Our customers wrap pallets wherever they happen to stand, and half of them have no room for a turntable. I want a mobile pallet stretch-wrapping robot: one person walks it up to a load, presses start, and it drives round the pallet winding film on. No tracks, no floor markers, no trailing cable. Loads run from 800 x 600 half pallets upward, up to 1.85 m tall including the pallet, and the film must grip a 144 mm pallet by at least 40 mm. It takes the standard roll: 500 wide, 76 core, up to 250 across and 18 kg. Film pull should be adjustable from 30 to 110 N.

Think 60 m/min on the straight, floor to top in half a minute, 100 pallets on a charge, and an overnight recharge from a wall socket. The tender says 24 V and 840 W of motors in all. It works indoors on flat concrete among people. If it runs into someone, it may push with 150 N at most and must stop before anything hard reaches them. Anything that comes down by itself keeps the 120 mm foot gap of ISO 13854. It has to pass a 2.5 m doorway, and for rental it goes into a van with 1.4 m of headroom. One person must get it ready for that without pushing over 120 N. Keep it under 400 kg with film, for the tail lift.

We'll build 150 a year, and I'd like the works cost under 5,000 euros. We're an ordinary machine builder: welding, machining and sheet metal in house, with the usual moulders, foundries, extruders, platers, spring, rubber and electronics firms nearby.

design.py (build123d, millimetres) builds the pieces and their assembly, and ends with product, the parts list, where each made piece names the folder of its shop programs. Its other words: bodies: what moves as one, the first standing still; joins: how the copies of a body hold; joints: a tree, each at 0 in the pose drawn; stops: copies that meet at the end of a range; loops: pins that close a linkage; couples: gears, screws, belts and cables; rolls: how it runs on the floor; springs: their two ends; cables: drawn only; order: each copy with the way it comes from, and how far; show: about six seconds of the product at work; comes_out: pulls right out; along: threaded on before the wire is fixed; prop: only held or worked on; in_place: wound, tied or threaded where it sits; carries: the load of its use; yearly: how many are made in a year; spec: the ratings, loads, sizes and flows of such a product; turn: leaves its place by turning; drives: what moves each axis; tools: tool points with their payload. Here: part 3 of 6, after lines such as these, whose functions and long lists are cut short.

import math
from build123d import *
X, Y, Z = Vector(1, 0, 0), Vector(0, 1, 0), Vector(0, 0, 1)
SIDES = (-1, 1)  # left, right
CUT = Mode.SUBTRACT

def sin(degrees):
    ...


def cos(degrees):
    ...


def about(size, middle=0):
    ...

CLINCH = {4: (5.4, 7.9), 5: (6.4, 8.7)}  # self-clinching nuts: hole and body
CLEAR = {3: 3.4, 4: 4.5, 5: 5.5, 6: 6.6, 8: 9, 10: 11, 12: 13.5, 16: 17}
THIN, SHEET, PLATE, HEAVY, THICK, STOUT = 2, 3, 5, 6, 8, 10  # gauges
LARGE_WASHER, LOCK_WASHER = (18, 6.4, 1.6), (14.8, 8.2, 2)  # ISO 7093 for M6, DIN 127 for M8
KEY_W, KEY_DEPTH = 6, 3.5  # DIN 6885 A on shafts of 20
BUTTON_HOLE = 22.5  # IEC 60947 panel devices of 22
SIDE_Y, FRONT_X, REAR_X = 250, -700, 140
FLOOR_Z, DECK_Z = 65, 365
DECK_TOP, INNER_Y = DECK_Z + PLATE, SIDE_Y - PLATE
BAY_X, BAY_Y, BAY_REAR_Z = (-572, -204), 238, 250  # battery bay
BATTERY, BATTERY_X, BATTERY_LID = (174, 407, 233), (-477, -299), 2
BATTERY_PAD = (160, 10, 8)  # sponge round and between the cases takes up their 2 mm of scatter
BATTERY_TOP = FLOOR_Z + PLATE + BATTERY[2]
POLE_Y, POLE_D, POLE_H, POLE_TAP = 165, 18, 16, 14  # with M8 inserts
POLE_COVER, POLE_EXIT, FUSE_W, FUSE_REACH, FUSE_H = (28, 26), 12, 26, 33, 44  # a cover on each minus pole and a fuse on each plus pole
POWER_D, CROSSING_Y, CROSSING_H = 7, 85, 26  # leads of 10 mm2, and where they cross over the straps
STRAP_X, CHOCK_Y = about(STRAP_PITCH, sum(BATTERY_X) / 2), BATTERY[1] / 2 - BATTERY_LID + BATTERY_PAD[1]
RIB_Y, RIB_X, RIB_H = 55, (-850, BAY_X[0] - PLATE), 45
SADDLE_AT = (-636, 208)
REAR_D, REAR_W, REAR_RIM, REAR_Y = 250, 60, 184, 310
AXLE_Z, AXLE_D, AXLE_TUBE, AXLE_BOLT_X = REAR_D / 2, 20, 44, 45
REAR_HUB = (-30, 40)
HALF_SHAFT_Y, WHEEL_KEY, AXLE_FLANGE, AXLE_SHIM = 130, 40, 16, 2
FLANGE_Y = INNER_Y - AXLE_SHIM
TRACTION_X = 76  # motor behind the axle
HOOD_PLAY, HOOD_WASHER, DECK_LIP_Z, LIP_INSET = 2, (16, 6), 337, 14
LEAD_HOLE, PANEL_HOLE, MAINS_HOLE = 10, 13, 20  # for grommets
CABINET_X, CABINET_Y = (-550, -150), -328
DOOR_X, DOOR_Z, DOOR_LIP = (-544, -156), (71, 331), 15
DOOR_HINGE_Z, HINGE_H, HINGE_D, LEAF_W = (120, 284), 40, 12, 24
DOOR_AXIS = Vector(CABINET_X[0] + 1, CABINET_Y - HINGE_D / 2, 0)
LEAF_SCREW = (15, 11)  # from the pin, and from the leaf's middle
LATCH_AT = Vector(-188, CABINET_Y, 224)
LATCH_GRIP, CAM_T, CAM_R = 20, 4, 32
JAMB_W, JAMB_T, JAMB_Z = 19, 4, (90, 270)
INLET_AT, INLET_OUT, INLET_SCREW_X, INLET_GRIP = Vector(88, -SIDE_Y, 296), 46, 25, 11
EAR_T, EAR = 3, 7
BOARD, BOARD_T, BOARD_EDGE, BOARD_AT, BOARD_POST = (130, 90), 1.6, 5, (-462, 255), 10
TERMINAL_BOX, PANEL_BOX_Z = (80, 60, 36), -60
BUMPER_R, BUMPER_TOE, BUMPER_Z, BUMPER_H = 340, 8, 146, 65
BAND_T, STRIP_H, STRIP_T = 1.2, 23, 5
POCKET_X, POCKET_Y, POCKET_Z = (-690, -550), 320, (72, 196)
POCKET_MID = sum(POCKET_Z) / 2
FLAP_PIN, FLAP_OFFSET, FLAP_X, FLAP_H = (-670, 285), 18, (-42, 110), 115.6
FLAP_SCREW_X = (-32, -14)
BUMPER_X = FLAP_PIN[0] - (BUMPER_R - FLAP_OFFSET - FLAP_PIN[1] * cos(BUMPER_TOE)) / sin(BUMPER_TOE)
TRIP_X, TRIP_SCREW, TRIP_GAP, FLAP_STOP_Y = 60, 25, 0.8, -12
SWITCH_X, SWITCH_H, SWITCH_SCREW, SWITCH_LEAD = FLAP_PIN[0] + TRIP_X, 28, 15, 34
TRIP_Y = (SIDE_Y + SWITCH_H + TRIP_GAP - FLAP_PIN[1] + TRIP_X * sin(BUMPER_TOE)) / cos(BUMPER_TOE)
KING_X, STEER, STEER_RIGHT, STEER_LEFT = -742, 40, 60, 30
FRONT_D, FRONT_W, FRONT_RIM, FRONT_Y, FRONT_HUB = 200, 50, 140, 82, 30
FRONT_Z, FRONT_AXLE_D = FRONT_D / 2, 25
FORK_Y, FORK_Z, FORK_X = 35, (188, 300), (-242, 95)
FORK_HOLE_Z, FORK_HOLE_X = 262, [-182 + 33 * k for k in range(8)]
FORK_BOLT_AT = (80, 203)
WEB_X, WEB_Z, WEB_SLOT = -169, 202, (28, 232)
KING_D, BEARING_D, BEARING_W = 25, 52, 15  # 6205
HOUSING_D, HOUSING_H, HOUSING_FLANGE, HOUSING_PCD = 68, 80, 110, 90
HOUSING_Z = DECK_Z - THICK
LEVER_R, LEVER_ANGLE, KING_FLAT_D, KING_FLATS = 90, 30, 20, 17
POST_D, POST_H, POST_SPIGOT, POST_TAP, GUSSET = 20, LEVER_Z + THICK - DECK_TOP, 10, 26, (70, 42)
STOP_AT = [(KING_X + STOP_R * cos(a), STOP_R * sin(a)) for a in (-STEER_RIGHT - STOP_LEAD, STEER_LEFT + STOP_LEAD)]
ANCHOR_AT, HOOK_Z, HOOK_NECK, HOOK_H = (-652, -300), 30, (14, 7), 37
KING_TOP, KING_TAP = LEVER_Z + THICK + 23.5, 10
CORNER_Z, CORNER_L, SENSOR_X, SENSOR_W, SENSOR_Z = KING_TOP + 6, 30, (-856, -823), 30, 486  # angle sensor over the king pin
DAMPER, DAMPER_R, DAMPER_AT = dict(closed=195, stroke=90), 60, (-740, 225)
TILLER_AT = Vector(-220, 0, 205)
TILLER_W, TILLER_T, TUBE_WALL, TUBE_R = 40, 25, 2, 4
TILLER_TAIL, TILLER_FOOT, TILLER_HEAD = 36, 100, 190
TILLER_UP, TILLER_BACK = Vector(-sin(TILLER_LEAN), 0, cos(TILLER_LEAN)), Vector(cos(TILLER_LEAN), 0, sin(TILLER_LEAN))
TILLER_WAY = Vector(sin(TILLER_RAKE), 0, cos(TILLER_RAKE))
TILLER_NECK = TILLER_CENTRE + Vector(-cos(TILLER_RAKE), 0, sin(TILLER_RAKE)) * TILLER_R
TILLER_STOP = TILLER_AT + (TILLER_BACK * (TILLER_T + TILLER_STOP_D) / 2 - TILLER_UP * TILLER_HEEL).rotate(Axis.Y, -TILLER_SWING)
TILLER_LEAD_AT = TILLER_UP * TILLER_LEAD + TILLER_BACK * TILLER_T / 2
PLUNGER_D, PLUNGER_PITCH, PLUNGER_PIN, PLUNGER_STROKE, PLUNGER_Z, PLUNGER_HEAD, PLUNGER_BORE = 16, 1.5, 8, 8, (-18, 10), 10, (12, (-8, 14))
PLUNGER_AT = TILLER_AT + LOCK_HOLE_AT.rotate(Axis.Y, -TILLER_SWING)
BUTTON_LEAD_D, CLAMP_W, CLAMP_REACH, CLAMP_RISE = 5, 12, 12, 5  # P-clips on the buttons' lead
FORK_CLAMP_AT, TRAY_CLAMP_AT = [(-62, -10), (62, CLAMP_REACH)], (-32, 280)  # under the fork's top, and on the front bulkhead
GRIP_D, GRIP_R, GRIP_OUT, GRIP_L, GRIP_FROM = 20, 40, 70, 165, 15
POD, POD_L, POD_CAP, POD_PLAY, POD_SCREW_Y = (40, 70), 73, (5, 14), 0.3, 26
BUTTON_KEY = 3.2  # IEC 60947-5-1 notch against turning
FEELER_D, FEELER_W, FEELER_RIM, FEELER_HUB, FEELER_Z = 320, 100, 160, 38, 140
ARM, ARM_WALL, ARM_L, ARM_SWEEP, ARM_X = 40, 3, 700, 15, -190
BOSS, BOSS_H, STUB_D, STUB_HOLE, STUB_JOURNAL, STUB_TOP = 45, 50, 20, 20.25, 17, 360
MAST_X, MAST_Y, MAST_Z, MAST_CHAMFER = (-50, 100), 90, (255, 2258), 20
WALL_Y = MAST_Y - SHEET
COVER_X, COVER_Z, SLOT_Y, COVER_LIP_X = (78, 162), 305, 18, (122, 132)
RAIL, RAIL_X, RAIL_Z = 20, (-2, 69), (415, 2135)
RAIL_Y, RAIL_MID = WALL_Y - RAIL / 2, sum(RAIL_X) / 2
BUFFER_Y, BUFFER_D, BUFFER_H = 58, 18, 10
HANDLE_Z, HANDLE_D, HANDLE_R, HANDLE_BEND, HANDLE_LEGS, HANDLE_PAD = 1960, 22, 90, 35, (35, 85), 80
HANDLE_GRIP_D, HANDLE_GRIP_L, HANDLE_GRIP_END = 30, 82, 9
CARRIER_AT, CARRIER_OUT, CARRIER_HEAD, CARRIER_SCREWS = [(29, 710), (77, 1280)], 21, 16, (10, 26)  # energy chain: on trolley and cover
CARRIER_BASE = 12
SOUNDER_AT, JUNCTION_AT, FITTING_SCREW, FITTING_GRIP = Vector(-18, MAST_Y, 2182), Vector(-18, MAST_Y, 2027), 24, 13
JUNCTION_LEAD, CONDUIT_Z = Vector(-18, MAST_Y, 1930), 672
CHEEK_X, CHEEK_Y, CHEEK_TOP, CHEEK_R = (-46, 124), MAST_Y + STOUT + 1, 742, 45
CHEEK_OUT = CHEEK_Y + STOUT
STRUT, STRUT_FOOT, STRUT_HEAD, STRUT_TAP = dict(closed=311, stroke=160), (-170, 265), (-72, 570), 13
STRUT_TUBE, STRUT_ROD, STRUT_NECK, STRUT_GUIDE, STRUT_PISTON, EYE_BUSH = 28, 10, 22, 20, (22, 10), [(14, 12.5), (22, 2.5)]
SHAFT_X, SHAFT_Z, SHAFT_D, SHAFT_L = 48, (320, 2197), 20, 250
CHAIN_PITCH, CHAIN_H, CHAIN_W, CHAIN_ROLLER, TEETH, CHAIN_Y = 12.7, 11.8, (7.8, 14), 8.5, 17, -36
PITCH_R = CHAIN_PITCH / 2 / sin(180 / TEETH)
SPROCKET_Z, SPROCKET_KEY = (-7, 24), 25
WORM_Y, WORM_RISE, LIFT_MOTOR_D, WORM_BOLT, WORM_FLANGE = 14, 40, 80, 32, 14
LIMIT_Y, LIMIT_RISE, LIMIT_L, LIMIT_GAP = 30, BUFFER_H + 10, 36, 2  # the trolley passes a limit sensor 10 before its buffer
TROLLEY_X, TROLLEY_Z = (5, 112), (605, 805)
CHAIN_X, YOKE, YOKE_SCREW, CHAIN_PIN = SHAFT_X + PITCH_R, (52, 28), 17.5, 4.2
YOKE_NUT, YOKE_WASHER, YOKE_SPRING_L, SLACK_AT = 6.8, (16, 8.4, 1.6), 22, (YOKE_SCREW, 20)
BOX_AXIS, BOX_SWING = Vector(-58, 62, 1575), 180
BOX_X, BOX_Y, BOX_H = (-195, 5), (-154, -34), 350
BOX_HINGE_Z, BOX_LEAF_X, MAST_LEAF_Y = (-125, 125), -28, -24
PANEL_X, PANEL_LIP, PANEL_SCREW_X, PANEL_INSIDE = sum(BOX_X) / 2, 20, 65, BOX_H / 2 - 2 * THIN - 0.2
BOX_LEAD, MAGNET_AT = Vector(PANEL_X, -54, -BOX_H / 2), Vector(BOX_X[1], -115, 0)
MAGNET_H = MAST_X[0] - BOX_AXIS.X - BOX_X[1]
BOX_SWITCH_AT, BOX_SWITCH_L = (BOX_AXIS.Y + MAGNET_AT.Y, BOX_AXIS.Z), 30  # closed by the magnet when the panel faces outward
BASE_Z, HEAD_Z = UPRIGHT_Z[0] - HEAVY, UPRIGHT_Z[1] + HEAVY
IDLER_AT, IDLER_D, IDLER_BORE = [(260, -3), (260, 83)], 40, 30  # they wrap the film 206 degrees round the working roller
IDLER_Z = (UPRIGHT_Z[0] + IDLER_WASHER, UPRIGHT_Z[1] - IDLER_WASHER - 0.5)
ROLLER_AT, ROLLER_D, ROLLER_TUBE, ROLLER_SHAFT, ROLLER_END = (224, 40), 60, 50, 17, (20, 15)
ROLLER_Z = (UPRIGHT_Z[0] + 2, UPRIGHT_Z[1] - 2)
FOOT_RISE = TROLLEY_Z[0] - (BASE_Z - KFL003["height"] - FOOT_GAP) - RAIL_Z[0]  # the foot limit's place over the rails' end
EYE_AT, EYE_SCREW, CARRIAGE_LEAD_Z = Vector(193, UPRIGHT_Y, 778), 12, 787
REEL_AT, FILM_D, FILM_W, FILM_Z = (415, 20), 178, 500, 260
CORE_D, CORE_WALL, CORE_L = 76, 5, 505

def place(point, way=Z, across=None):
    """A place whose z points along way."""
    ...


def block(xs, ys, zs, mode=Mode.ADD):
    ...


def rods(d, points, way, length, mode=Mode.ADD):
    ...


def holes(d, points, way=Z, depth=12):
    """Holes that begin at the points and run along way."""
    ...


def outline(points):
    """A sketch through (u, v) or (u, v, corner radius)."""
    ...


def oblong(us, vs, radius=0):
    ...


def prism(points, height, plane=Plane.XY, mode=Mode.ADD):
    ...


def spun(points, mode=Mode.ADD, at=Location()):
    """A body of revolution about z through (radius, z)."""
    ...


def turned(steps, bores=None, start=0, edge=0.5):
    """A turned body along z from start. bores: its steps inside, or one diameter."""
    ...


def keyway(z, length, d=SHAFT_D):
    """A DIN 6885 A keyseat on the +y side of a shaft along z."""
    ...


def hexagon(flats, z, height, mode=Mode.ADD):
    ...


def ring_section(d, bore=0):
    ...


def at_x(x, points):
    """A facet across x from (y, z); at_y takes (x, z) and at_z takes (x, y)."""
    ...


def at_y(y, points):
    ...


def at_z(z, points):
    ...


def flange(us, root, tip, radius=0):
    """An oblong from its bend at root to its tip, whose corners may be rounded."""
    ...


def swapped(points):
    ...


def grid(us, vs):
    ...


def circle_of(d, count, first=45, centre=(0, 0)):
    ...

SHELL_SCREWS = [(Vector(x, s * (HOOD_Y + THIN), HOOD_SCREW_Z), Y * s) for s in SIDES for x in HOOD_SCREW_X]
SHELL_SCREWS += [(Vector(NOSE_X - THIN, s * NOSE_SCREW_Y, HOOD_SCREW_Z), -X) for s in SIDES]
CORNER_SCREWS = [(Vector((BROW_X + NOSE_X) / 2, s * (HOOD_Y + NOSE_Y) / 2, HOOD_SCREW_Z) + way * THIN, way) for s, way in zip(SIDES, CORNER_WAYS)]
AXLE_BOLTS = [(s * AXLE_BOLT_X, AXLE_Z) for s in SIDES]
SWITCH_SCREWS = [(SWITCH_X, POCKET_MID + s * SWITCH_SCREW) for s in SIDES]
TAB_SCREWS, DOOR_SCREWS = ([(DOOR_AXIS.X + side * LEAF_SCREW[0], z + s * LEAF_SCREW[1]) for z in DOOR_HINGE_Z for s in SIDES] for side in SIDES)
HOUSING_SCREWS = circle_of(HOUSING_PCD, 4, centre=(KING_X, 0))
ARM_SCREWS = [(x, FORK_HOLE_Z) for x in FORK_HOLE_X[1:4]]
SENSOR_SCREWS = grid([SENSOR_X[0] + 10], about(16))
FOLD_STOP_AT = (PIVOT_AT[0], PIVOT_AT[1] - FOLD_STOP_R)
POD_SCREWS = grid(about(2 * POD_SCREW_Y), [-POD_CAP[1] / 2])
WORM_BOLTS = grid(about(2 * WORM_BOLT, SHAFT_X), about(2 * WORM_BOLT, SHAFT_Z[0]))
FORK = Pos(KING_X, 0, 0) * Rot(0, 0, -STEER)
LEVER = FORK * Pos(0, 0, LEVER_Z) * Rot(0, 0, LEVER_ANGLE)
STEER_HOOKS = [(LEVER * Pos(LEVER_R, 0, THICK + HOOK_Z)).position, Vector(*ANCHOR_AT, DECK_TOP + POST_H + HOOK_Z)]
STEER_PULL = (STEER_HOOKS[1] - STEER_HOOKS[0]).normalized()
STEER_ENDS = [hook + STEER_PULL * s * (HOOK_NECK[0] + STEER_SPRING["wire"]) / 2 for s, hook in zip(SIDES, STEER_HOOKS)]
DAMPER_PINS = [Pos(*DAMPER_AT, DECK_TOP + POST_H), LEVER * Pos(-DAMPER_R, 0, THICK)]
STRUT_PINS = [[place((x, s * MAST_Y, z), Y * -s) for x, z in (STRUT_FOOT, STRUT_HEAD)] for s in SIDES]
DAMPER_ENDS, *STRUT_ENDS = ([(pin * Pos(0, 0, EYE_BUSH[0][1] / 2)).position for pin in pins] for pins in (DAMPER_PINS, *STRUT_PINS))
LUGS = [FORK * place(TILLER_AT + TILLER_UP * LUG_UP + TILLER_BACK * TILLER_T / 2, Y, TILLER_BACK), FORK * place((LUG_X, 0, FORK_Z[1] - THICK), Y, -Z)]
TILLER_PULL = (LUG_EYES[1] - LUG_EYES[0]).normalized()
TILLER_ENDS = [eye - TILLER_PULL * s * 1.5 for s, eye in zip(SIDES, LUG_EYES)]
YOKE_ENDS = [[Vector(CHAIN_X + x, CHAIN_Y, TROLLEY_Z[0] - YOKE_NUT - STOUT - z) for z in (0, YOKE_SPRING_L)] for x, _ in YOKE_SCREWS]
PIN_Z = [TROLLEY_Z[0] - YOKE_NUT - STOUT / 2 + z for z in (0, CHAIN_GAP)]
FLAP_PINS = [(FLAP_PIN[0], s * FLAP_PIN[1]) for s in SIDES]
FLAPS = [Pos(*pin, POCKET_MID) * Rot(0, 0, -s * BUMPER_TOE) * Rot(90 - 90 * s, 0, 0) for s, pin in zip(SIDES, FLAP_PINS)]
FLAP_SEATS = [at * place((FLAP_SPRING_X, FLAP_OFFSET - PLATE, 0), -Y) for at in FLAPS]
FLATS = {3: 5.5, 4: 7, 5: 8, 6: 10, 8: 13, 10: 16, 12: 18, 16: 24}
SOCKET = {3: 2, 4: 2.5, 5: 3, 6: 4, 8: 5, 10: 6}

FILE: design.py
def make_screw(standard, d, length):
    """The shank points to -z from the face that bears on the work."""
    with BuildPart() as part:
        r, tip = d / 2, [(0, -length), (d / 2 - 0.1 * d, -length), (d / 2, 0.1 * d - length)]
        if standard == "ISO7380":
            head, top = {3: 5.7, 4: 7.6, 5: 9.5, 6: 10.5, 8: 14, 10: 17.5}[d] / 2, 0.55 * d
            spun(tip + [(r, 0), (head, 0), (head, 0.15 * top), (0.9 * head, 0.4 * top), (0.45 * head, top), (0, top)])
        elif standard == "ISO4762":
            head, top = {3: 5.5, 4: 7, 5: 8.5, 6: 10, 8: 13, 10: 16}[d] / 2, d
            spun(tip + [(r, 0), (head, 0), (head, 0.9 * top), (0.9 * head, top), (0, top)])
        elif standard == "ISO10642":
            top = 0
            spun(tip + [(r, -0.62 * d), (1.12 * d, 0), (0, 0)])
        else:
            top = 0
            spun(tip + [(r, 0), (0, 0)])
        if standard == "ISO4017":
            hexagon(FLATS[d], 0, {5: 3.5, 6: 4, 8: 5.3, 10: 6.4}[d])
        elif standard != "ROD":
            hexagon(d / 2 if standard == "ISO4026" else SOCKET[d], top - 0.35 * d, d, CUT)
    return part.part


def make_lock_nut(d):
    """ISO 10511"""
    with BuildPart() as part:
        height, whole = {3: (2.4, 4), 4: (3.2, 5), 5: (4.7, 6.2), 6: (5.2, 7), 8: (6.8, 9.2), 10: (8.4, 11.4), 16: (14.8, 19.6)}[d]
        hexagon(FLATS[d], 0, height)
        spun([(0, height), (0.47 * FLATS[d], height), (0.4 * FLATS[d], whole), (0, whole)])
        holes(d, [(0, 0)], Z, whole)
    return part.part


def make_ring(d, bore, height):
    """A washer, spacer, dowel or bearing ring."""
    with BuildPart() as part:
        extrude(ring_section(d, bore), height)
    return part.part


def make_ring_nut(flats, d, height):
    with BuildPart() as part:
        hexagon(flats, 0, height)
        holes(d, [(0, 0)], Z, height)
    return part.part


def make_clinch_nut(d):
    with BuildPart() as part:
        hole, body = CLINCH[d]
        spun([(d / 2, -0.9), (hole / 2, -0.9), (hole / 2, 0), (body / 2, 0), (body / 2, 2), (d / 2, 2)])
    return part.part


def make_clinch_stud(d, length):
    """Its head lies flush in the sheet's far face, at z = 0."""
    with BuildPart() as part:
        spun([(0, 0), (d / 2, 0), (d / 2, length - 0.1 * d), (0.4 * d, length), (0, length)])
    return part.part


def make_earth_lug():
    with BuildPart() as part:
        extrude(ring_section(10, 5.3), 0.8)
        block((-12, -4), about(4), (0, 0.8))
        rods(4, [(-7, 0, 2)], -X, 8)
    return part.part


def make_magnet():
    with BuildPart() as part:
        spun([(CLEAR[4] / 2, 0), (12.5, 0), (12.5, MAGNET_H), (4.5, MAGNET_H), (CLEAR[4] / 2, MAGNET_H - 2.25)])
    return part.part


def make_knurled_nut():
    """DIN 466 M6"""
    with BuildPart() as part:
        spun([(3, 0), (6, 0), (6, 7.8), (12, 7.8), (12, 13.8), (3, 13.8)])
    return part.part


def make_eye_bolt():
    """DIN 444 M6 x 65, from the middle of its eye along z"""
    with BuildPart() as part:
        rods(14, [(0, -3.5, 0)], Y, 7)
        rods(6, [(0, 0, 0)], Z, 65)
        holes(6, [(0, -3.5, 0)], Y)
    return part.part


def make_key(length):
    """DIN 6885 A 6 x 6, as it lies on the +y side of a shaft of 20"""
    with BuildPart() as part:
        with BuildSketch(Plane((0, SHAFT_D / 2 - KEY_DEPTH, 0), x_dir=Z, z_dir=Y)):
            SlotOverall(length, KEY_W)
        extrude(amount=KEY_W)
    return part.part


def make_board_post():
    with BuildPart() as part:
        hexagon(5.5, 0, BOARD_POST)
        rods(3, [(0, 0)], -Z, 6)
        holes(3, [(0, 0, BOARD_POST)], -Z, 7)
    return part.part


def hub_keyway(zs):
    block(about(KEY_W), (0, SHAFT_D / 2 + 2.8), zs, CUT)


def make_flange_housing(bore, length, width, bolts, hole, base, height, nipple=False, **_):
    """A two-bolt housing with straight flanks, its bolts along x."""
    with BuildPart() as part:
        ear = (length - bolts) / 2
        lean = math.degrees(math.asin((width / 2 - ear) / (bolts / 2)))
        with BuildSketch():
            Circle(width / 2)
            with Locations(*grid(about(bolts), [0])):
                Circle(ear)
            half = [(-bolts / 2 - ear * sin(lean), ear * cos(lean)), *[(s * width / 2 * sin(lean), width / 2 * cos(lean)) for s in SIDES], (bolts / 2 + ear * sin(lean), ear * cos(lean))]
            Polygon(*[(x, -y) for x, y in half], *reversed(half), align=None)
        extrude(amount=base)
        spun([(0, base), (width / 2 - 1, base), (width / 2 - 3, 0.75 * height, 2), (0, 0.75 * height)])
        if nipple:
            spun([(0, -4), (3.5, -4), (3.5, 3), (2, 4), (2, 6), (3, 7), (2, 10), (0, 10)], at=place(Vector(cos(45), sin(45)) * (width / 2 - 2) + Z * (base + 5), (1, 1, 0)))
        holes(bore + 10, [(0, 0)], Z, height)
        holes(hole, grid(about(bolts), [0]), Z, height)
    return part.part


def grub_seat(bore, height, grub, **_):
    """Where a bearing unit's set screw meets its shaft."""
    return Vector(bore / 2, 0, height - grub / 2 - 1)


def make_flange_insert(sizes):
    """The bearing's wide inner ring, with the hole of its set screw."""
    with BuildPart() as part:
        turned([(sizes["bore"] + 9.8, sizes["height"] - 2)], sizes["bore"], start=2)
        holes(sizes["grub"], [grub_seat(**sizes) - X * 2], X)
    return part.part


# ---------------------------------------------------------------- bought wheels and drives

def make_tyre(d, width, rim):
    with BuildPart() as part:
        half = [(rim / 2 - 6, width / 2 - 4), (rim / 2, width / 2 - 4), (rim / 2, width / 2), (d / 2, width / 2 - 2, 12)]
        spun(half + [(p[0], -p[1], *p[2:]) for p in reversed(half)])
    return part.part


def make_wheel_disc(width, rim, hub, keyed=False):
    """Two pressed dishes, riveted back to back round a hub."""
    with BuildPart() as part:
        r, w, boss = rim / 2, width / 2, rim / 4
        half = [(20, 0.6 * w), (boss - 5, 0.6 * w), (boss + 2, 3), (r - 14, 3), (r - 9, w - 1), (r, w - 1), (r, w - 4), (r - 6, w - 4)]
        spun([(AXLE_D / 2, hub[1]), (18, hub[1]), *half, *[(u, -v) for u, v in reversed(half)], (18, hub[0]), (AXLE_D / 2, hub[0])])
        rods(9, at_z(-6, circle_of(boss + r - 10, 4, 80)), Z, 12)
        if keyed:
            hub_keyway(hub)
    return part.part


def make_feeler_tyre():
    with BuildPart() as part:
        seat, w = FEELER_RIM / 2 - 8, FEELER_W / 2
        half = [(seat, w - 14), (seat + 8, w - 14), (seat + 20, w, 15), (FEELER_D / 2, w, 42)]
        spun(half + [(p[0], -p[1], *p[2:]) for p in reversed(half)])
    return part.part


def make_feeler_rim():
    with BuildPart() as part:
        r, w = FEELER_RIM / 2, FEELER_W / 2
        half = [(STUB_JOURNAL / 2, FEELER_HUB), (20, FEELER_HUB), (22, 8), (r - 16, 8), (r - 11, w - 9), (r, w - 9), (r, w - 14), (r - 8, w - 14)]
        spun(half + [(u, -v) for u, v in reversed(half)])
    return part.part


def make_transaxle_case():
    """Reduction gears and differential, 32:1, with a bearing and lip seal in each tube"""
    with BuildPart() as part:
        end = REAR_Y + REAR_HUB[0] - 6
        rods(AXLE_TUBE, [(0, -end, 0)], Y, 2 * end)
        rods(120, [(0, 20, 0)], Y, 90)
        prism([(0, -52), (TRACTION_X + 52, -52, 50), (TRACTION_X + 52, 52, 50), (0, 52)], 50, Plane.XZ.offset(-70))
        for s in SIDES:
            prism(oblong(about(2 * AXLE_BOLT_X + 26), about(52), 12), AXLE_FLANGE, Plane.XZ.offset(-s * (FLANGE_Y - AXLE_FLANGE / 2) - AXLE_FLANGE / 2))
            holes(25.1, [(0, s * HALF_SHAFT_Y, 0)], Y * s, end)
            holes(10, [(x, s * FLANGE_Y, 0) for x, _ in AXLE_BOLTS], Y * -s, AXLE_FLANGE)
    return part.part


def make_traction_motor():
    """24 V, 500 W, 3000 rpm, with its terminal box"""
    with BuildPart() as part:
        turned([(100, 12), (96, 151), (100, 12)], edge=2)
        block(about(40), (40, 62), (110, 150))
    return part.part


def make_brake(d, length, lever):
    """Spring-applied. Its hand release, with a switch, leans toward the hole in the rear plate and latches off"""
    with BuildPart() as part:
        turned([(d, length)], edge=3)
        if lever:
            root, way = Z * length / 2, Vector(cos(45), sin(45))
            rods(8, [root], way, lever)
            spun([(0, lever - 14), (10, lever - 14, 4), (10, lever + 2, 6), (0, lever + 2)], at=place(root, way))
    return part.part


def make_half_shaft():
    with BuildPart() as part:
        shoulder, end = REAR_Y + REAR_HUB[0], REAR_Y + REAR_HUB[1] - 0.5
        turned([(25, shoulder - HALF_SHAFT_Y), (AXLE_D, end - shoulder)], start=HALF_SHAFT_Y)
        keyway(REAR_Y, WHEEL_KEY)
        holes(8, [(0, 0, end)], -Z, 18)
    return part.part


def make_worm_case():
    """Size 40 worm reducer, 80:1, with output flange, ball bearings and lip seals"""
    with BuildPart() as part:
        prism(oblong((-50, 50), (-50, WORM_RISE + 31), 12), 74, Plane.XZ.offset(-WORM_Y - 37))
        rods(62, [(0, WORM_Y, 0)], Y, WALL_Y - WORM_Y)
        prism(oblong(about(2 * WORM_BOLT + 24), about(2 * WORM_BOLT + 24), 12), WORM_FLANGE, Plane.XZ.offset(-WALL_Y))
        rods(LIFT_MOTOR_D, [(-50, WORM_Y, WORM_RISE)], -X, 20)
        holes(SHAFT_D + 5.1, [(0, WORM_Y - 40, 0)], Y, 80)
        holes(8, [(x - SHAFT_X, WALL_Y, z - SHAFT_Z[0]) for x, z in WORM_BOLTS], -Y, WORM_FLANGE)
    return part.part


def make_worm_shaft():
    """The reducer's output, from the sprocket's middle plane"""
    with BuildPart() as part:
        turned([(SHAFT_D + 5, 82), (SHAFT_D, SPROCKET_Z[1] - SPROCKET_Z[0] + 2)], start=SPROCKET_Z[0] - 82)
        keyway(sum(SPROCKET_Z) / 2, SPROCKET_KEY)
    return part.part


def make_lift_motor():
    """24 V, 340 W, 1500 rpm"""
    with BuildPart() as part:
        turned([(LIFT_MOTOR_D, 10), (LIFT_MOTOR_D - 4, 125), (LIFT_MOTOR_D, 10)], edge=1.5)
    return part.part


def make_sprocket():
    """08B, 17 teeth, finished bore with keyway and set screw"""
    with BuildPart() as part:
        with BuildSketch():
            Circle(PITCH_R + 2.5)
            with PolarLocations(PITCH_R, TEETH):
                Circle(CHAIN_ROLLER / 2 + 0.15, mode=CUT)
        extrude(amount=CHAIN_W[0] / 2 - 0.3, both=True)
        turned([(2 * PITCH_R - CHAIN_H - 0.1, -2 * SPROCKET_Z[0]), (50, sum(SPROCKET_Z))], start=SPROCKET_Z[0])
        holes(SHAFT_D, [(0, 0, SPROCKET_Z[0])], Z, 40)
        hub_keyway(SPROCKET_Z)
        holes(6, [(0, 0, 16)], X, 30)
    return part.part

def make_chain():
    """Its two ends are pinned in the yokes and it runs with the carriage; it is drawn closed and still, with its side plates as bands and its rollers as rungs"""
    with BuildPart() as part:
        centres = SHAFT_Z[1] - SHAFT_Z[0]
        for y, half in ((0, -180), (centres, 180)):
            for z in (-CHAIN_W[1] / 2, CHAIN_W[0] / 2):
                band = Plane.XZ.offset(-y) * outline(oblong(about(CHAIN_H, PITCH_R), (z, z + (CHAIN_W[1] - CHAIN_W[0]) / 2)))
                revolve(band, Axis((0, y, 0), Z * half), 180)
        with BuildSketch(*[Plane((x - CHAIN_H / 2, centres / 2, 0), x_dir=Y, z_dir=X) for x in about(2 * PITCH_R)]):
            Rectangle(centres, CHAIN_W[1])
            with GridLocations(CHAIN_PITCH, 0, int(centres / CHAIN_PITCH) - 4, 1):
                Rectangle(CHAIN_PITCH - CHAIN_ROLLER + 3, CHAIN_W[0], mode=CUT)
            with GridLocations(centres, 0, 2, 1):
                Rectangle(4 * CHAIN_PITCH, CHAIN_W[0], mode=CUT)
        extrude(amount=CHAIN_H)
        holes(4.45, [(PITCH_R, z - SHAFT_Z[0], -CHAIN_W[1] / 2) for z in PIN_Z], Z, CHAIN_W[1])
    return part.part


def make_buffer():
    with BuildPart() as part:
        turned([(8, 8), (BUFFER_D, BUFFER_H)], start=-8)
    return part.part


def strut_eye():
    """About x, with its neck along z."""
    rods(26, [(-6, 0, 0)], X, 12)
    rods(STRUT_ROD, [(0, 0, 0)], Z, STRUT_NECK)
    holes(EYE_BUSH[0][0] + 0.1, [(-6, 0, 0)], X)


def make_strut_tube(closed, stroke):
    """Of a gas spring or damper, from the middle of its eye"""
    with BuildPart() as part:
        strut_eye()
        mouth = closed - STRUT_NECK - 3
        turned([(STRUT_TUBE, mouth - STRUT_NECK)], start=STRUT_NECK, edge=2)
        holes(STRUT_ROD + 0.1, [(0, 0, mouth)], -Z, STRUT_GUIDE)
        holes(STRUT_PISTON[0] + 0.1, [(0, 0, mouth - STRUT_GUIDE)], -Z, stroke + STRUT_PISTON[1])
    return part.part


def make_strut_rod(stroke, **_):
    with BuildPart() as part:
        strut_eye()
        turned([(STRUT_ROD, 4 + STRUT_GUIDE + stroke), STRUT_PISTON], start=STRUT_NECK - 1)
    return part.part


def make_carrier_end():
    """An end bracket of the energy chain, which hangs from its window along -y"""
    with BuildPart() as part:
        block(about(14), (0, CARRIER_SCREWS[1] + 8), (0, CARRIER_BASE))
        block(about(14), (-CARRIER_HEAD, 0), (0, CARRIER_OUT + 7))
        block(about(10), (-CARRIER_HEAD, 0), about(10, CARRIER_OUT), CUT)
        holes(CLEAR[4], grid([0], CARRIER_SCREWS), Z, CARRIER_BASE)
    return part.part


def make_barrel_sensor(d, length):
    """An inductive switch; it looks along +z from z = 0."""
    with BuildPart() as part:
        turned([(d, length)], start=-length)
    return part.part


def make_film_roll():
    with BuildPart() as part:
        core = CORE_D / 2 + CORE_WALL
        spun([(CORE_D / 2, 0), (FILM_D / 2, 0, 3), (FILM_D / 2, FILM_W, 3), (core, FILM_W), (core, CORE_L), (CORE_D / 2, CORE_L)])
    return part.part


def make_star_knob():
    """DIN 6336, 63 x M12"""
    with BuildPart() as part:
        with BuildSketch(Plane.XY.offset(11)):
            Circle(31.5)
            with PolarLocations(36, 7):
                Circle(10, mode=CUT)
        extrude(amount=17)
        chamfer(part.edges().group_by(Axis.Z)[-1], 2)
        rods(28, [(0, 0)], Z, 11)
        holes(12, [(0, 0)], Z, 24)
    return part.part


# ---------------------------------------------------------------- bought fittings and electrics

def knuckles(fixed):
    """The barrel of a hinge about z: the fixed half has the outer knuckles and the pin."""
    middle = HINGE_H / 4
    for zs in ([about(2 * middle)] if fixed else [(middle - 0.2, HINGE_H), (-HINGE_H, 0.2 - middle)]):
        rods(HINGE_D + 0.6, [(0, 0, zs[0])], Z, zs[1] - zs[0], CUT)
    if fixed:
        rods(HINGE_D, [(0, 0, middle), (0, 0, -HINGE_H / 2)], Z, middle)
        rods(6, [(0, 0, -middle)], Z, 2 * middle)
    else:
        rods(HINGE_D, [(0, 0, 0.2 - middle)], Z, 2 * middle - 0.4)
        holes(6.1, [(0, 0, -middle)], Z, 2 * middle)


def make_door_leaf(fixed):
    with BuildPart() as part:
        side = -1 if fixed else 1
        block((0, side * LEAF_W), (0.5, HINGE_D / 2), about(HINGE_H))
        knuckles(fixed)
        with Locations(*[place((side * LEAF_SCREW[0], 0.5, s * LEAF_SCREW[1]), -Y) for s in SIDES]):
            CounterSinkHole(CLEAR[5] / 2, 5.6, counter_sink_angle=90)
    return part.part


def make_box_leaf(fixed):
    """A friction hinge that holds the control box before the mast or beside it"""
    with BuildPart() as part:
        rows, face = about(2 * LEAF_SCREW[1]), MAST_X[0] - BOX_AXIS.X
        if fixed:
            block((face - 5, face), (MAST_LEAF_Y - 8, 0), about(HINGE_H))
            holes(5, at_x(face, grid([MAST_LEAF_Y], rows)), -X)
        else:
            block((-5, 0), (BOX_Y[1], 0), about(HINGE_H))
            block((BOX_LEAF_X - 8, 0), (BOX_Y[1], BOX_Y[1] + 6), about(HINGE_H))
            holes(5, at_y(BOX_Y[1], grid([BOX_LEAF_X], rows)), Y)
        knuckles(fixed)
    return part.part


def make_latch_body():
    with BuildPart() as part:
        turned([(22, LATCH_GRIP - 0.5), (28, 4)], 12.1, start=0.5 - LATCH_GRIP)
    return part.part


def make_latch_knob():
    with BuildPart() as part:
        turned([(12, LATCH_GRIP + 4.1), (22, 8)], start=-LATCH_GRIP)
        prism(oblong(about(7), about(30), 3), 18, Plane.XY.offset(10))
        block(about(8), about(8), (-LATCH_GRIP - CAM_T + 0.2, -LATCH_GRIP))
        holes(5, [(0, 0, -LATCH_GRIP - CAM_T)], Z, 12)
    return part.part


def make_latch_cam():
    with BuildPart() as part:
        prism(oblong((-10, CAM_R), about(18), 6), CAM_T)
        chamfer(part.faces().sort_by(Axis.Z)[-1].edges(), 1.5)
        block(about(8.1), about(8.1), (0, CAM_T), CUT)
    return part.part


def make_battery():
    """12 V 130 Ah AGM"""
    with BuildPart() as part:
        w, length, h = BATTERY
        prism(oblong(about(w - 2 * BATTERY_LID), about(length - 2 * BATTERY_LID), 6), h - 22)
        prism(oblong(about(w), about(length), 8), 22, Plane.XY.offset(h - 22))
        rods(POLE_D, [(0, s * POLE_Y, h) for s in SIDES], Z, POLE_H)
        holes(8, [(0, s * POLE_Y, h + POLE_H) for s in SIDES], -Z, POLE_TAP)
    return part.part


def make_pole_cover():
    """Over a minus pole and its lugs; the lead leaves along x"""
    with BuildPart() as part:
        d, height = POLE_COVER
        spun([(0, 0), (d / 2, 0), (d / 2, height, 5), (0, height)])
        rods(POWER_D + 6, [(0, 0, POLE_EXIT)], X, d - 4)
        holes(POWER_D + 0.5, [(0, 0, POLE_EXIT)], X, d)
        holes(4.5, [(0, 0, height)], -Z)  # the charger's lead
        holes(POLE_D - 0.5, [(0, 0)], Z, height - 4)
    return part.part


def make_pole_fuse():
    """Insulated all over, with a captive M8 screw into a plus pole; the leads leave from the fuse's stud"""
    with BuildPart() as part:
        prism(oblong((-FUSE_W / 2, FUSE_REACH + FUSE_W / 2), about(FUSE_W), 5), POLE_COVER[1])
        prism(oblong(about(FUSE_W, FUSE_REACH), about(FUSE_W), 5), FUSE_H)
        holes(POLE_D + 1, [(0, 0)], Z, POLE_H)
        rods(8, [(0, 0, POLE_H)], -Z, POLE_TAP - 2)
    return part.part


def make_lead_support():
    """Its clip holds a battery lead, which runs along x, 22 clear of the strap"""
    with BuildPart() as part:
        turned([(5, 6), (10, CROSSING_H - POWER_D / 2 - 1)], start=-6)
        rods(POWER_D + 7, [(-6, 0, CROSSING_H)], X, 12)
        holes(POWER_D, [(-6, 0, CROSSING_H)], X)
        block(about(12), about(POWER_D - 2), (CROSSING_H, 2 * CROSSING_H), CUT)
    return part.part


def make_battery_pad():
    with BuildPart() as part:
        Box(*BATTERY_PAD)
    return part.part


def make_unit(length, width, height, fins=0, rows=(0,)):
    """A cased electrical unit on two ears, with a terminal block on its face"""
    with BuildPart() as part:
        prism(oblong(about(length + 4 * EAR), about(width), 3), EAR_T)
        prism(oblong(about(length), about(width), 3), height - 10)
        block(about(length - 8), (width / 2 - 16, width / 2 - 2), (0, height))
        for k in range(fins):
            block(about(2, (k - (fins - 1) / 2) * length / (fins + 1)), (3 - width / 2, width / 2 - 22), (0, height))
        holes(CLEAR[4], grid(about(length + 2 * EAR), rows))
    return part.part


def make_terminal_box(length, width, height):
    """On two ears"""
    with BuildPart() as part:
        prism(oblong(about(length + 4 * EAR), about(3 * EAR), 3), EAR_T)
        prism(oblong(about(length), about(width), 3), height)
        holes(CLEAR[3], grid(about(length + 2 * EAR), [0]))
    return part.part


def make_grommet(hole, t=PLATE, wall=3):
    """In a plate of thickness t, whose outer face is z = 0"""
    with BuildPart() as part:
        r = hole / 2
        spun([(r - wall, -t - wall), (r, -t - wall), (r + wall / 4, -t), (r, -t), (r, 0), (r + wall, 0), (r + wall, 2), (r - wall, 2)])
    return part.part


def make_cord_grip():
    """Snapped into the tiller's wall, it squeezes the buttons' lead"""
    with BuildPart() as part:
        r, bore = LEAD_HOLE / 2, BUTTON_LEAD_D / 2
        spun([(bore, -5), (r, -5), (r + 0.5, -TUBE_WALL), (r, -TUBE_WALL), (r, 0), (r + 2, 0), (r + 2, 3), (bore + 2, 4), (bore + 1.5, 9), (bore, 9)])
    return part.part


def make_lead_clamp():
    """A rubber-lined P-clip; the lead runs along y"""
    with BuildPart() as part:
        eye = [(CLAMP_REACH, -CLAMP_W / 2, CLAMP_RISE)]
        prism(swapped(flange(about(CLAMP_W), CLAMP_REACH, -CLAMP_W / 2, 4)), THIN)
        rods(BUTTON_LEAD_D + 4, eye, Y, CLAMP_W)
        holes(BUTTON_LEAD_D, eye, Y, CLAMP_W)
        holes(CLEAR[5], [(0, 0)])
    return part.part


def make_plunger_body():
    """An index plunger with a rest position, from the fork's outer face"""
    with BuildPart() as part:
        d, (low, top) = PLUNGER_BORE
        turned([(PLUNGER_D, PLUNGER_Z[1] - PLUNGER_Z[0])], start=PLUNGER_Z[0], edge=1)
        hexagon(19, PLUNGER_Z[1], PLUNGER_HEAD)
        holes(PLUNGER_PIN + 0.1, [(0, 0, PLUNGER_Z[0])], Z, PLUNGER_Z[1] + PLUNGER_HEAD - PLUNGER_Z[0])
        rods(d + 0.1, [(0, 0, low)], Z, top - low, CUT)
    return part.part


def make_plunger_pin():
    """Turned a quarter, it springs into the tiller's tail"""
    with BuildPart() as part:
        d, (low, top) = PLUNGER_BORE
        collar, knob = low + PLUNGER_STROKE, PLUNGER_Z[1] + PLUNGER_HEAD + PLUNGER_STROKE + 0.5
        turned([(PLUNGER_PIN, collar - PLUNGER_Z[0]), (d, top - collar), (PLUNGER_PIN, knob - top), (18, 10), (30, 8)], start=PLUNGER_Z[0], edge=1)
    return part.part


def make_handle_grip():
    """From the end of the handle's bar."""
    with BuildPart() as part:
        r, bore = HANDLE_GRIP_D / 2, HANDLE_D / 2
        spun([(0, 0), (bore, 0), (bore, -HANDLE_GRIP_L), (bore + 1.5, -HANDLE_GRIP_L), (r, -0.6 * HANDLE_GRIP_L, 60), (r, HANDLE_GRIP_END, r - 3), (0, HANDLE_GRIP_END)])
    return part.part


def make_inlet():
    """The charger's mains inlet, with the conduit's gland toward the front."""
    with BuildPart() as part:
        prism(oblong(about(84), about(40), 4), INLET_OUT + 23)
        spun([(0, 0), (17, 0), (17, 6), (21, 8), (21, 20), (16, 22), (16, 26), (21, 28), (21, 44), (14, 50), (0, 50)], at=place((-42, 0, INLET_OUT), -X))
        holes(CLEAR[5], grid(about(2 * INLET_SCREW_X), [0]))
        holes(10, at_z(INLET_GRIP, grid(about(2 * INLET_SCREW_X), [0])), Z, 2 * INLET_OUT)
    return part.part


def make_inlet_lid():
    with BuildPart() as part:
        prism(oblong(about(48), about(42), 4), 7)
    return part.part


def make_bumper_switch():
    """A plunger limit switch: it opens after 1.5 of its 6 mm"""
    with BuildPart() as part:
        prism(oblong(about(30), about(2 * SWITCH_LEAD + 16), 3), SWITCH_H - 8)
        rods(8, [(0, 0)], Z, SWITCH_H)
        holes(5, grid([0], about(2 * SWITCH_SCREW)), Z, 14)
    return part.part


def make_mast_fitting(w, length, height, ribs=0, gland=None):
    """A small housing on the mast's right side; its y points down."""
    with BuildPart() as part:
        prism(oblong((-30, w - 30), about(length), 5), height)
        if gland:
            spun([(0, -2), (7.5, -2), (7.5, 4), (6, 4), (6, 7), (7.5, 7), (7.5, gland[1], 4), (0, gland[1])], at=place((gland[0], length / 2, height / 2), Y))
        for k in range(ribs):
            block((-30, w), about(3, (k - (ribs - 1) / 2) * 14), (height - 3, height), CUT)
        holes(CLEAR[3], grid([0], about(2 * FITTING_SCREW)), Z, FITTING_GRIP)
        holes(8, at_z(FITTING_GRIP, grid([0], about(2 * FITTING_SCREW))), Z, height)
    return part.part


def make_cable_clip():
    with BuildPart() as part:
        prism(oblong((-8, 50), about(14), 2), 18)
        block((22, 46), about(14), (0, 15), CUT)
        holes(5, [(0, 0)], Z, 12)
    return part.part


def make_photocell():
    """Diffuse, 2 m: it sees the top of the load"""
    with BuildPart() as part:
        prism(oblong(about(24), about(2 * EYE_SCREW + 12), 2), 16)
        rods(12, [(0, 0)], Z, 20)
        holes(CLEAR[4], grid([0], about(2 * EYE_SCREW)), Z, 20)
    return part.part


def make_device(head, face=None, key=0, twin=None):
    """A panel device on an M22 shank. head: its round steps (diameter, height); face: its oblong bezel (width, height, depth);
    twin: the way from one of two keys to the other."""
    with BuildPart() as part:
        turned([(22, 30), *head], start=-30, edge=0.8)
        if face:
            prism(oblong(about(face[0]), about(face[1]), 4), face[2])
            prism(oblong(about(face[0] - 10), about(face[1] - 10), 2), 1, Plane.XY.offset(face[2] - 1), CUT)
        for s in SIDES if twin else ():
            middle = twin * s * (max(face) / 2 - 15)
            prism(oblong(about(16, middle.X), about(16, middle.Y), 3), 4, Plane.XY.offset(face[2] - 1))
        if key:
            rods(BUTTON_KEY - 0.3, [(0, BUTTON_HOLE / 2)], -Z, key)
    return part.part


def make_key_switch():
    """With its key in."""
    with BuildPart() as part:
        add(make_device([(30, 9), (20, 7)]))
        prism([(-4, 16), (4, 16), (4, 21), (11, 23, 3), (11, 42, 8), (-11, 42, 8), (-11, 23, 3), (-4, 21)], 3, Plane.YZ.offset(-1.5))
        holes(5, [(-1.5, 0, 36)], X)
    return part.part


# ---------------------------------------------------------------- where the copies stand

def standing(y):
    """For a plate drawn in x and z, whose thickness runs from y toward the left."""
    return place((0, y, 0), -Y, X)


def pair(outer, t):
    return [standing(t - outer), standing(outer)]


def facing(side, y, points):
    return [place(point, Y * side, X) for point in at_y(y, points)]


def both_sides(y, points):
    return facing(-1, -y, points) + facing(1, y, points)


def upward(z, points):
    return [Pos(*point) for point in at_z(z, points)]


def downward(z, points):
    return [place(point, -Z, X) for point in at_z(z, points)]


def inward(y, points):
    return facing(1, -y, points) + facing(-1, y, points)


def lifted(places, z):
    return [at * Pos(0, 0, z) for at in places]


def on_panel(points):
    return [BOX * at for at in facing(-1, BOX_Y[0], [(PANEL_X + u, v) for u, v in points])]


def strut_end(ends, pin):
    """At the first end, toward the second, with its eye about pin."""
    return place(ends[0], ends[1] - ends[0], pin)


HERE = Location()
REAR_AXES = both_sides(0, [(0, AXLE_Z)])
FRONT_AXES = [FORK * at for at in both_sides(FRONT_Y, [(0, FRONT_Z)])]
KING_BEARINGS = [Pos(KING_X, 0, HOUSING_Z + z) for z in (0, HOUSING_H - BEARING_W)]
TILLER = FORK * Pos(TILLER_AT)
POD_AT = TILLER * place(TILLER_NECK + TILLER_WAY * TILLER_HEAD, TILLER_WAY, Y.cross(TILLER_WAY))
ARM_AT = FORK * Pos(ARM_X, FORK_Y + PLATE + STOUT, FORK_HOLE_Z) * Rot(0, 0, 90 + ARM_SWEEP)
BOSS_AT = ARM_AT * Pos(ARM_L + BOSS / 2, 0, 0)
FEELER = BOSS_AT * Pos(0, 0, FEELER_Z - FORK_HOLE_Z)
AXLE_ENDS = lifted(REAR_AXES, REAR_Y + REAR_HUB[1]) + lifted(FRONT_AXES, FRONT_HUB + 0.4) + [FEELER * place(Z * -(FEELER_HUB + 0.2), -Z)]
LATCH = place(LATCH_AT, -Y, X)
POSTS = downward(DECK_Z, STOP_AT) + upward(DECK_TOP, [ANCHOR_AT, DAMPER_AT])
HOOKS = [Pos(hook - Z * HOOK_Z) for hook in STEER_HOOKS]
EYE_PINS = DAMPER_PINS + STRUT_PINS[0] + STRUT_PINS[1]
PADS = [Pos(sum(BATTERY_X) / 2, s * (CHOCK_Y - BATTERY_PAD[1] / 2), FLOOR_Z + PLATE + BATTERY_PAD[2] / 2) for s in SIDES]
PADS += [place((x - s * BATTERY_PAD[1] / 2, 0, BAY_REAR_Z - 30), Z, Y) for s, x in zip(SIDES, BAY_X)]
PADS += [place((sum(BATTERY_X) / 2, 0, FLOOR_Z + PLATE + BATTERY_PAD[1] / 2), X, Y)]
PLUS_POLES, MINUS_POLES = ([place((x, -s * way * POLE_Y, BATTERY_TOP), Z, Y * s * way) for s, x in zip(SIDES, BATTERY_X)] for way in (1, -1))
PLUNGER = FORK * place((PLUNGER_AT.X, FORK_Y + PLATE, PLUNGER_AT.Z), Y, X)
LEAD_CLAMPS = [FORK * place(point, -Z, -Y) for point in at_z(FORK_Z[1] - THICK, FORK_CLAMP_AT)] + [place((BAY_X[0] - PLATE, *TRAY_CLAMP_AT), -X, -Y)]
HANDLE_WAY = Vector(-cos(HANDLE_BEND), sin(HANDLE_BEND))
HANDLE_END = Vector(MAST_X[0] - HANDLE_LEGS[0] - HANDLE_R * sin(HANDLE_BEND), HANDLE_R * (1 - cos(HANDLE_BEND)), HANDLE_Z) + HANDLE_WAY * HANDLE_LEGS[1]
TRIPS = [at * place((TRIP_X, 0, 0), Y) for at in FLAPS]
LEFT_RAILS, RIGHT_RAILS = (grid(RAIL_X, [s * RAIL_Y]) for s in SIDES)
LIMITS = facing(1, 0, grid([RAIL_MID], (RAIL_Z[0] + LIMIT_RISE, RAIL_Z[1] - LIMIT_RISE, RAIL_Z[0] + FOOT_RISE)))  # lower, upper and foot limit
CAP_INSIDE = 2 * SHEET + 0.2
SPROCKETS = facing(-1, CHAIN_Y, grid([SHAFT_X], SHAFT_Z))
TOP_BEARINGS = [place((SHAFT_X, s * MAST_Y, SHAFT_Z[1]), Y * s, Z) for s in SIDES]
YOKES = [place((CHAIN_X, CHAIN_Y, z - s * STOUT / 2), Z * s, X * s) for s, z in zip(SIDES, PIN_Z)]
YOKE_SEATS = [place(ends[1], -Z) for ends in YOKE_ENDS]
SLACK = [(CHAIN_X + SLACK_AT[0], CHAIN_Y + SLACK_AT[1])]
CARRIERS = [place((x, *at), X * s, Y * s) for x, at, s in zip((TROLLEY_X[1] + HEAVY, COVER_X[1] - THIN), CARRIER_AT, (1, -1))]
BOX_SWITCH = place((MAST_X[0] + 0.5, *BOX_SWITCH_AT), -X)
BOX = Pos(BOX_AXIS) * Rot(0, 0, -BOX_SWING)
TERMINAL_BOXES = [place((MAST_X[0] + SHEET, 0, CONDUIT_Z), X, Y), BOX * place((PANEL_X, BOX_Y[1] - THIN, PANEL_BOX_Z), -Y, X)]
MAGNET = BOX * place(MAGNET_AT, X)
IDLER_ENDS = upward(IDLER_Z[0], IDLER_AT) + downward(IDLER_Z[1], IDLER_AT)
ROLLER_ENDS = upward(ROLLER_Z[0], [ROLLER_AT]) + downward(ROLLER_Z[1], [ROLLER_AT])
ROLLER_BEARINGS = [place((*ROLLER_AT, HEAD_Z), Z, Y), place((*ROLLER_AT, BASE_Z), -Z, Y)]

PLACES = {
    # Chassis
    "Side plate": [standing(-INNER_Y)],
    "Feeler side plate": [standing(SIDE_Y)],
    "Battery tray": [HERE],
    "Rear plate": [place((REAR_X - PLATE, 0, 0), X, Y)],
    "Deck": [HERE],
    "Nose rib": [Pos(0, 0, DECK_TOP) * at for at in pair(RIB_Y + PLATE, PLATE)],
    "Cheek": pair(CHEEK_OUT, STOUT),
    "Fold stop pin": both_sides(MAST_Y + 0.5, [FOLD_STOP_AT]),
    "Strut boss": inward(CHEEK_Y, [STRUT_FOOT]),
    "Cabinet": [HERE],
    "Door jamb": [place((CABINET_X[1] - SHEET, CABINET_Y + DOOR_LIP + JAMB_T, 0), -Y, Z)],
    "Battery chock": [Pos(sum(BATTERY_X) / 2, s * CHOCK_Y, FLOOR_Z + PLATE) * Rot(0, 0, 90 - 90 * s) for s in SIDES],
    "Bumper pocket": [Pos(0, 0, POCKET_MID) * turn for turn in (Rot(180, 0, 0), HERE)],
    # Traction
    "Transaxle": [Pos(0, 0, AXLE_Z)],
    "Traction motor": [place((TRACTION_X, 20, AXLE_Z), -Y, X)],
    "Traction brake": [place((TRACTION_X, -155, AXLE_Z), -Y, X)],
    "Half shaft": REAR_AXES,
    "Axle shim": [Pos(0, 0, AXLE_Z) * at for at in pair(INNER_Y, AXLE_SHIM)],
    "Axle bolt": both_sides(SIDE_Y, AXLE_BOLTS),
    "Wheel key": lifted(REAR_AXES, REAR_Y),
    "Rear tyre": lifted(REAR_AXES, REAR_Y),
    "Rear disc": lifted(REAR_AXES, REAR_Y),
    "End washer": AXLE_ENDS,
    "End lock washer": lifted(AXLE_ENDS, SHEET),
    "End screw": lifted(AXLE_ENDS, SHEET + LOCK_WASHER[2]),
    # Steering
    "Bearing housing": [Pos(KING_X, 0, HOUSING_Z)],
    "Housing lock washer": upward(DECK_TOP, HOUSING_SCREWS),
    "Housing screw": upward(DECK_TOP + LOCK_WASHER[2], HOUSING_SCREWS),
    "King bearing outer": KING_BEARINGS,
    "King bearing inner": KING_BEARINGS,
    "Bearing spacer": [Pos(KING_X, 0, HOUSING_Z + BEARING_W)],
    "Support washer": [Pos(KING_X, 0, HOUSING_Z + HOUSING_H)],
    "Fork side": [FORK * standing(-FORK_Y)],
    "Fork lock side": [FORK * standing(FORK_Y + PLATE)],
    "Fork top": [FORK * Pos(0, 0, FORK_Z[1] - THICK)],
    "Fork web": [FORK * place((WEB_X, 0, 0), X, Y)],
    "Fork spacer": [FORK * at for at in facing(1, -FORK_Y, [FORK_BOLT_AT])],
    "Fork bolt": [FORK * at for at in facing(-1, -FORK_Y - PLATE, [FORK_BOLT_AT])],
    "Fork nut": [FORK * at for at in facing(1, FORK_Y + PLATE, [FORK_BOLT_AT])],
    "King pin": [FORK * Pos(0, 0, FORK_Z[1]) * Rot(0, 0, LEVER_ANGLE)],
    "Front axle": [FORK * place((0, 0, FRONT_Z), Y)],
    "Tiller stop": [FORK * place(TILLER_STOP, Y)],
    "Spring lever": [LEVER],
    "King nut": [LEVER * Pos(0, 0, THICK)],
    "Post": POSTS,
    "Post gusset": [at * Rot(0, 0, angle) for at, angle in zip(POSTS, (STEER_RIGHT + 90, -STEER_LEFT - 90, 90, -90))],
    "Stop sleeve": upward(DECK_Z - POST_H + 1, STOP_AT),
    "Hook sleeve": HOOKS,
    "Hook screw": lifted(HOOKS, HOOK_H),
    "Hook nut": [HOOKS[0] * place(Z * -THICK, -Z)],
    "Steering spring": [place(STEER_ENDS[0], STEER_PULL, STEER_PULL.cross(Z))],
    "Damper tube": [strut_end(DAMPER_ENDS, Z)],
    "Damper rod": [strut_end(DAMPER_ENDS[::-1], Z)],
    "Eye bush": EYE_PINS,
    "Eye screw": lifted(EYE_PINS, sum(length for _, length in EYE_BUSH)),
    "Sensor bracket": [HERE],
    "Bracket screw": upward(DECK_TOP + SHEET, SENSOR_SCREWS),
    "Sensor magnet": [FORK * Pos(0, 0, KING_TOP)],
    "Corner sensor": downward(CORNER_Z, [(KING_X, 0)]),
    "Sensor nut": upward(SENSOR_Z, [(KING_X, 0)]) + downward(SENSOR_Z - SHEET, [(KING_X, 0)]) + [BOX_SWITCH * place(Z * (0.5 - SHEET), -Z)],
    "Front tyre": FRONT_AXES,
    "Front disc": FRONT_AXES,
    # Tiller and feeler
    "Tiller": [TILLER],
    "Tiller bush": [TILLER * place((0, 0, 0), Y)],
    "Grip": [TILLER * place(TILLER_NECK + TILLER_WAY * GRIP_FROM + Y * s * TILLER_W / 2, TILLER_WAY.cross(Y) * s, TILLER_WAY) for s in SIDES],
    "Pod floor": [POD_AT],
    "Pod": lifted([POD_AT], SHEET),
    "Pod cap": lifted([POD_AT], SHEET + POD_L),
    "Pod screw": [POD_AT * place((POD[0] / 2, y, SHEET + POD_L + z), X) for y, z in POD_SCREWS],
    "Tiller button": lifted([POD_AT], SHEET + POD_L + POD_CAP[0]),
    "Button nut": [POD_AT * place(Z * (SHEET + POD_L), -Z)],
    "Tiller bolt": [TILLER * place(Y * -(FORK_Y + PLATE), -Y)],
    "Tiller nut": [TILLER * place(Y * (FORK_Y + PLATE), Y)],
    "Tiller eye": LUGS,
    "Tiller spring": [place(TILLER_ENDS[0], TILLER_PULL, FORK.y_axis.direction)],
    "Plunger body": [PLUNGER],
    "Plunger pin": [PLUNGER],
    "Plunger nut": [PLUNGER],
    "Cord grip": [TILLER * place(TILLER_LEAD_AT, TILLER_BACK)],
    "Lead clamp": LEAD_CLAMPS,
    "Lead clamp screw": lifted(LEAD_CLAMPS, THIN),
    "Arm foot": [FORK * standing(FORK_Y + PLATE + STOUT)],
    "Feeler arm": [ARM_AT],
    "Feeler boss": [BOSS_AT],
    "Arm screw": [FORK * at for at in facing(1, FORK_Y + PLATE + STOUT, ARM_SCREWS)],
    "Arm nut": [FORK * at for at in facing(-1, FORK_Y, ARM_SCREWS)],
    "Feeler axle": [FEELER],
    "Feeler clamp screw": [BOSS_AT * place((STUB_D / 2 + 16, 0, 0), X)],
    "Feeler tyre": [FEELER],
    "Feeler rim": [FEELER],
    # Bumper
    "Bumper flap": FLAPS,
    "Bumper band": [Pos(BUMPER_X, 0, BUMPER_Z)],
    "Bumper strip": [Pos(BUMPER_X, 0, z) for z in about(BUMPER_H - STRIP_H, BUMPER_Z)],
    "Band screw": [at * place((x, FLAP_OFFSET + BAND_T, s * (BUMPER_Z - POCKET_MID)), Y) for s, at in zip(SIDES, FLAPS) for x in FLAP_SCREW_X],
    "Trip screw": lifted(TRIPS, TRIP_Y + TRIP_SCREW),
    "Trip nut": lifted(TRIPS, FLAP_OFFSET),
    "Flap spring": FLAP_SEATS,
    "Flap spring screw": [at * place(Z * -PLATE, -Z) for at in FLAP_SEATS],
    "Flap washer": upward(POCKET_Z[0] + SHEET, FLAP_PINS),

    "Flap tube": upward(POCKET_Z[0] + SHEET, FLAP_PINS),
    "Flap bolt": downward(POCKET_Z[0], FLAP_PINS),
    "Flap nut": upward(POCKET_Z[1], FLAP_PINS),
    "Bumper switch": both_sides(SIDE_Y, [(SWITCH_X, POCKET_MID)]),
    "Switch screw": inward(INNER_Y, SWITCH_SCREWS),
    "Saddle screw": both_sides(SIDE_Y, [SADDLE_AT]),
    # Hood and door
    "Hood shell": [HERE],
    "Hood corner left": [HERE],
    "Hood corner right": [HERE],
    "Hood tail left": [HERE],
    "Hood tail right": [HERE],
    "Hood washer": [place(point - way * (THIN + HOOD_PLAY), way) for point, way in SHELL_SCREWS + CORNER_SCREWS],
    "Hood screw": [place(point, way) for point, way in SHELL_SCREWS + CORNER_SCREWS],
    "Door": [HERE],
    "Hinge fixed leaf": [Pos(DOOR_AXIS + Z * z) for z in DOOR_HINGE_Z],
    "Hinge door leaf": [Pos(DOOR_AXIS + Z * z) for z in DOOR_HINGE_Z],
    "Tab nut": facing(1, CABINET_Y + SHEET, TAB_SCREWS),
    "Tab screw": facing(-1, DOOR_AXIS.Y + 0.5, TAB_SCREWS),
    "Door screw": facing(-1, DOOR_AXIS.Y + 0.5, DOOR_SCREWS),
    "Door nut": facing(1, CABINET_Y + THIN, DOOR_SCREWS),
    "Latch body": [LATCH],
    "Latch knob": [LATCH],
    "Latch nut": [LATCH * place(Z * -THIN, -Z)],
    "Latch cam": lifted([LATCH], -LATCH_GRIP - CAM_T),
    "Cam screw": [LATCH * place(Z * -(LATCH_GRIP + CAM_T), -Z)],
    # Supply and controls
    "Battery": upward(FLOOR_Z + PLATE, grid(BATTERY_X, [0])),
    "Battery pad": PADS,
    "Battery strap": upward(BATTERY_TOP, grid(STRAP_X, [0])),
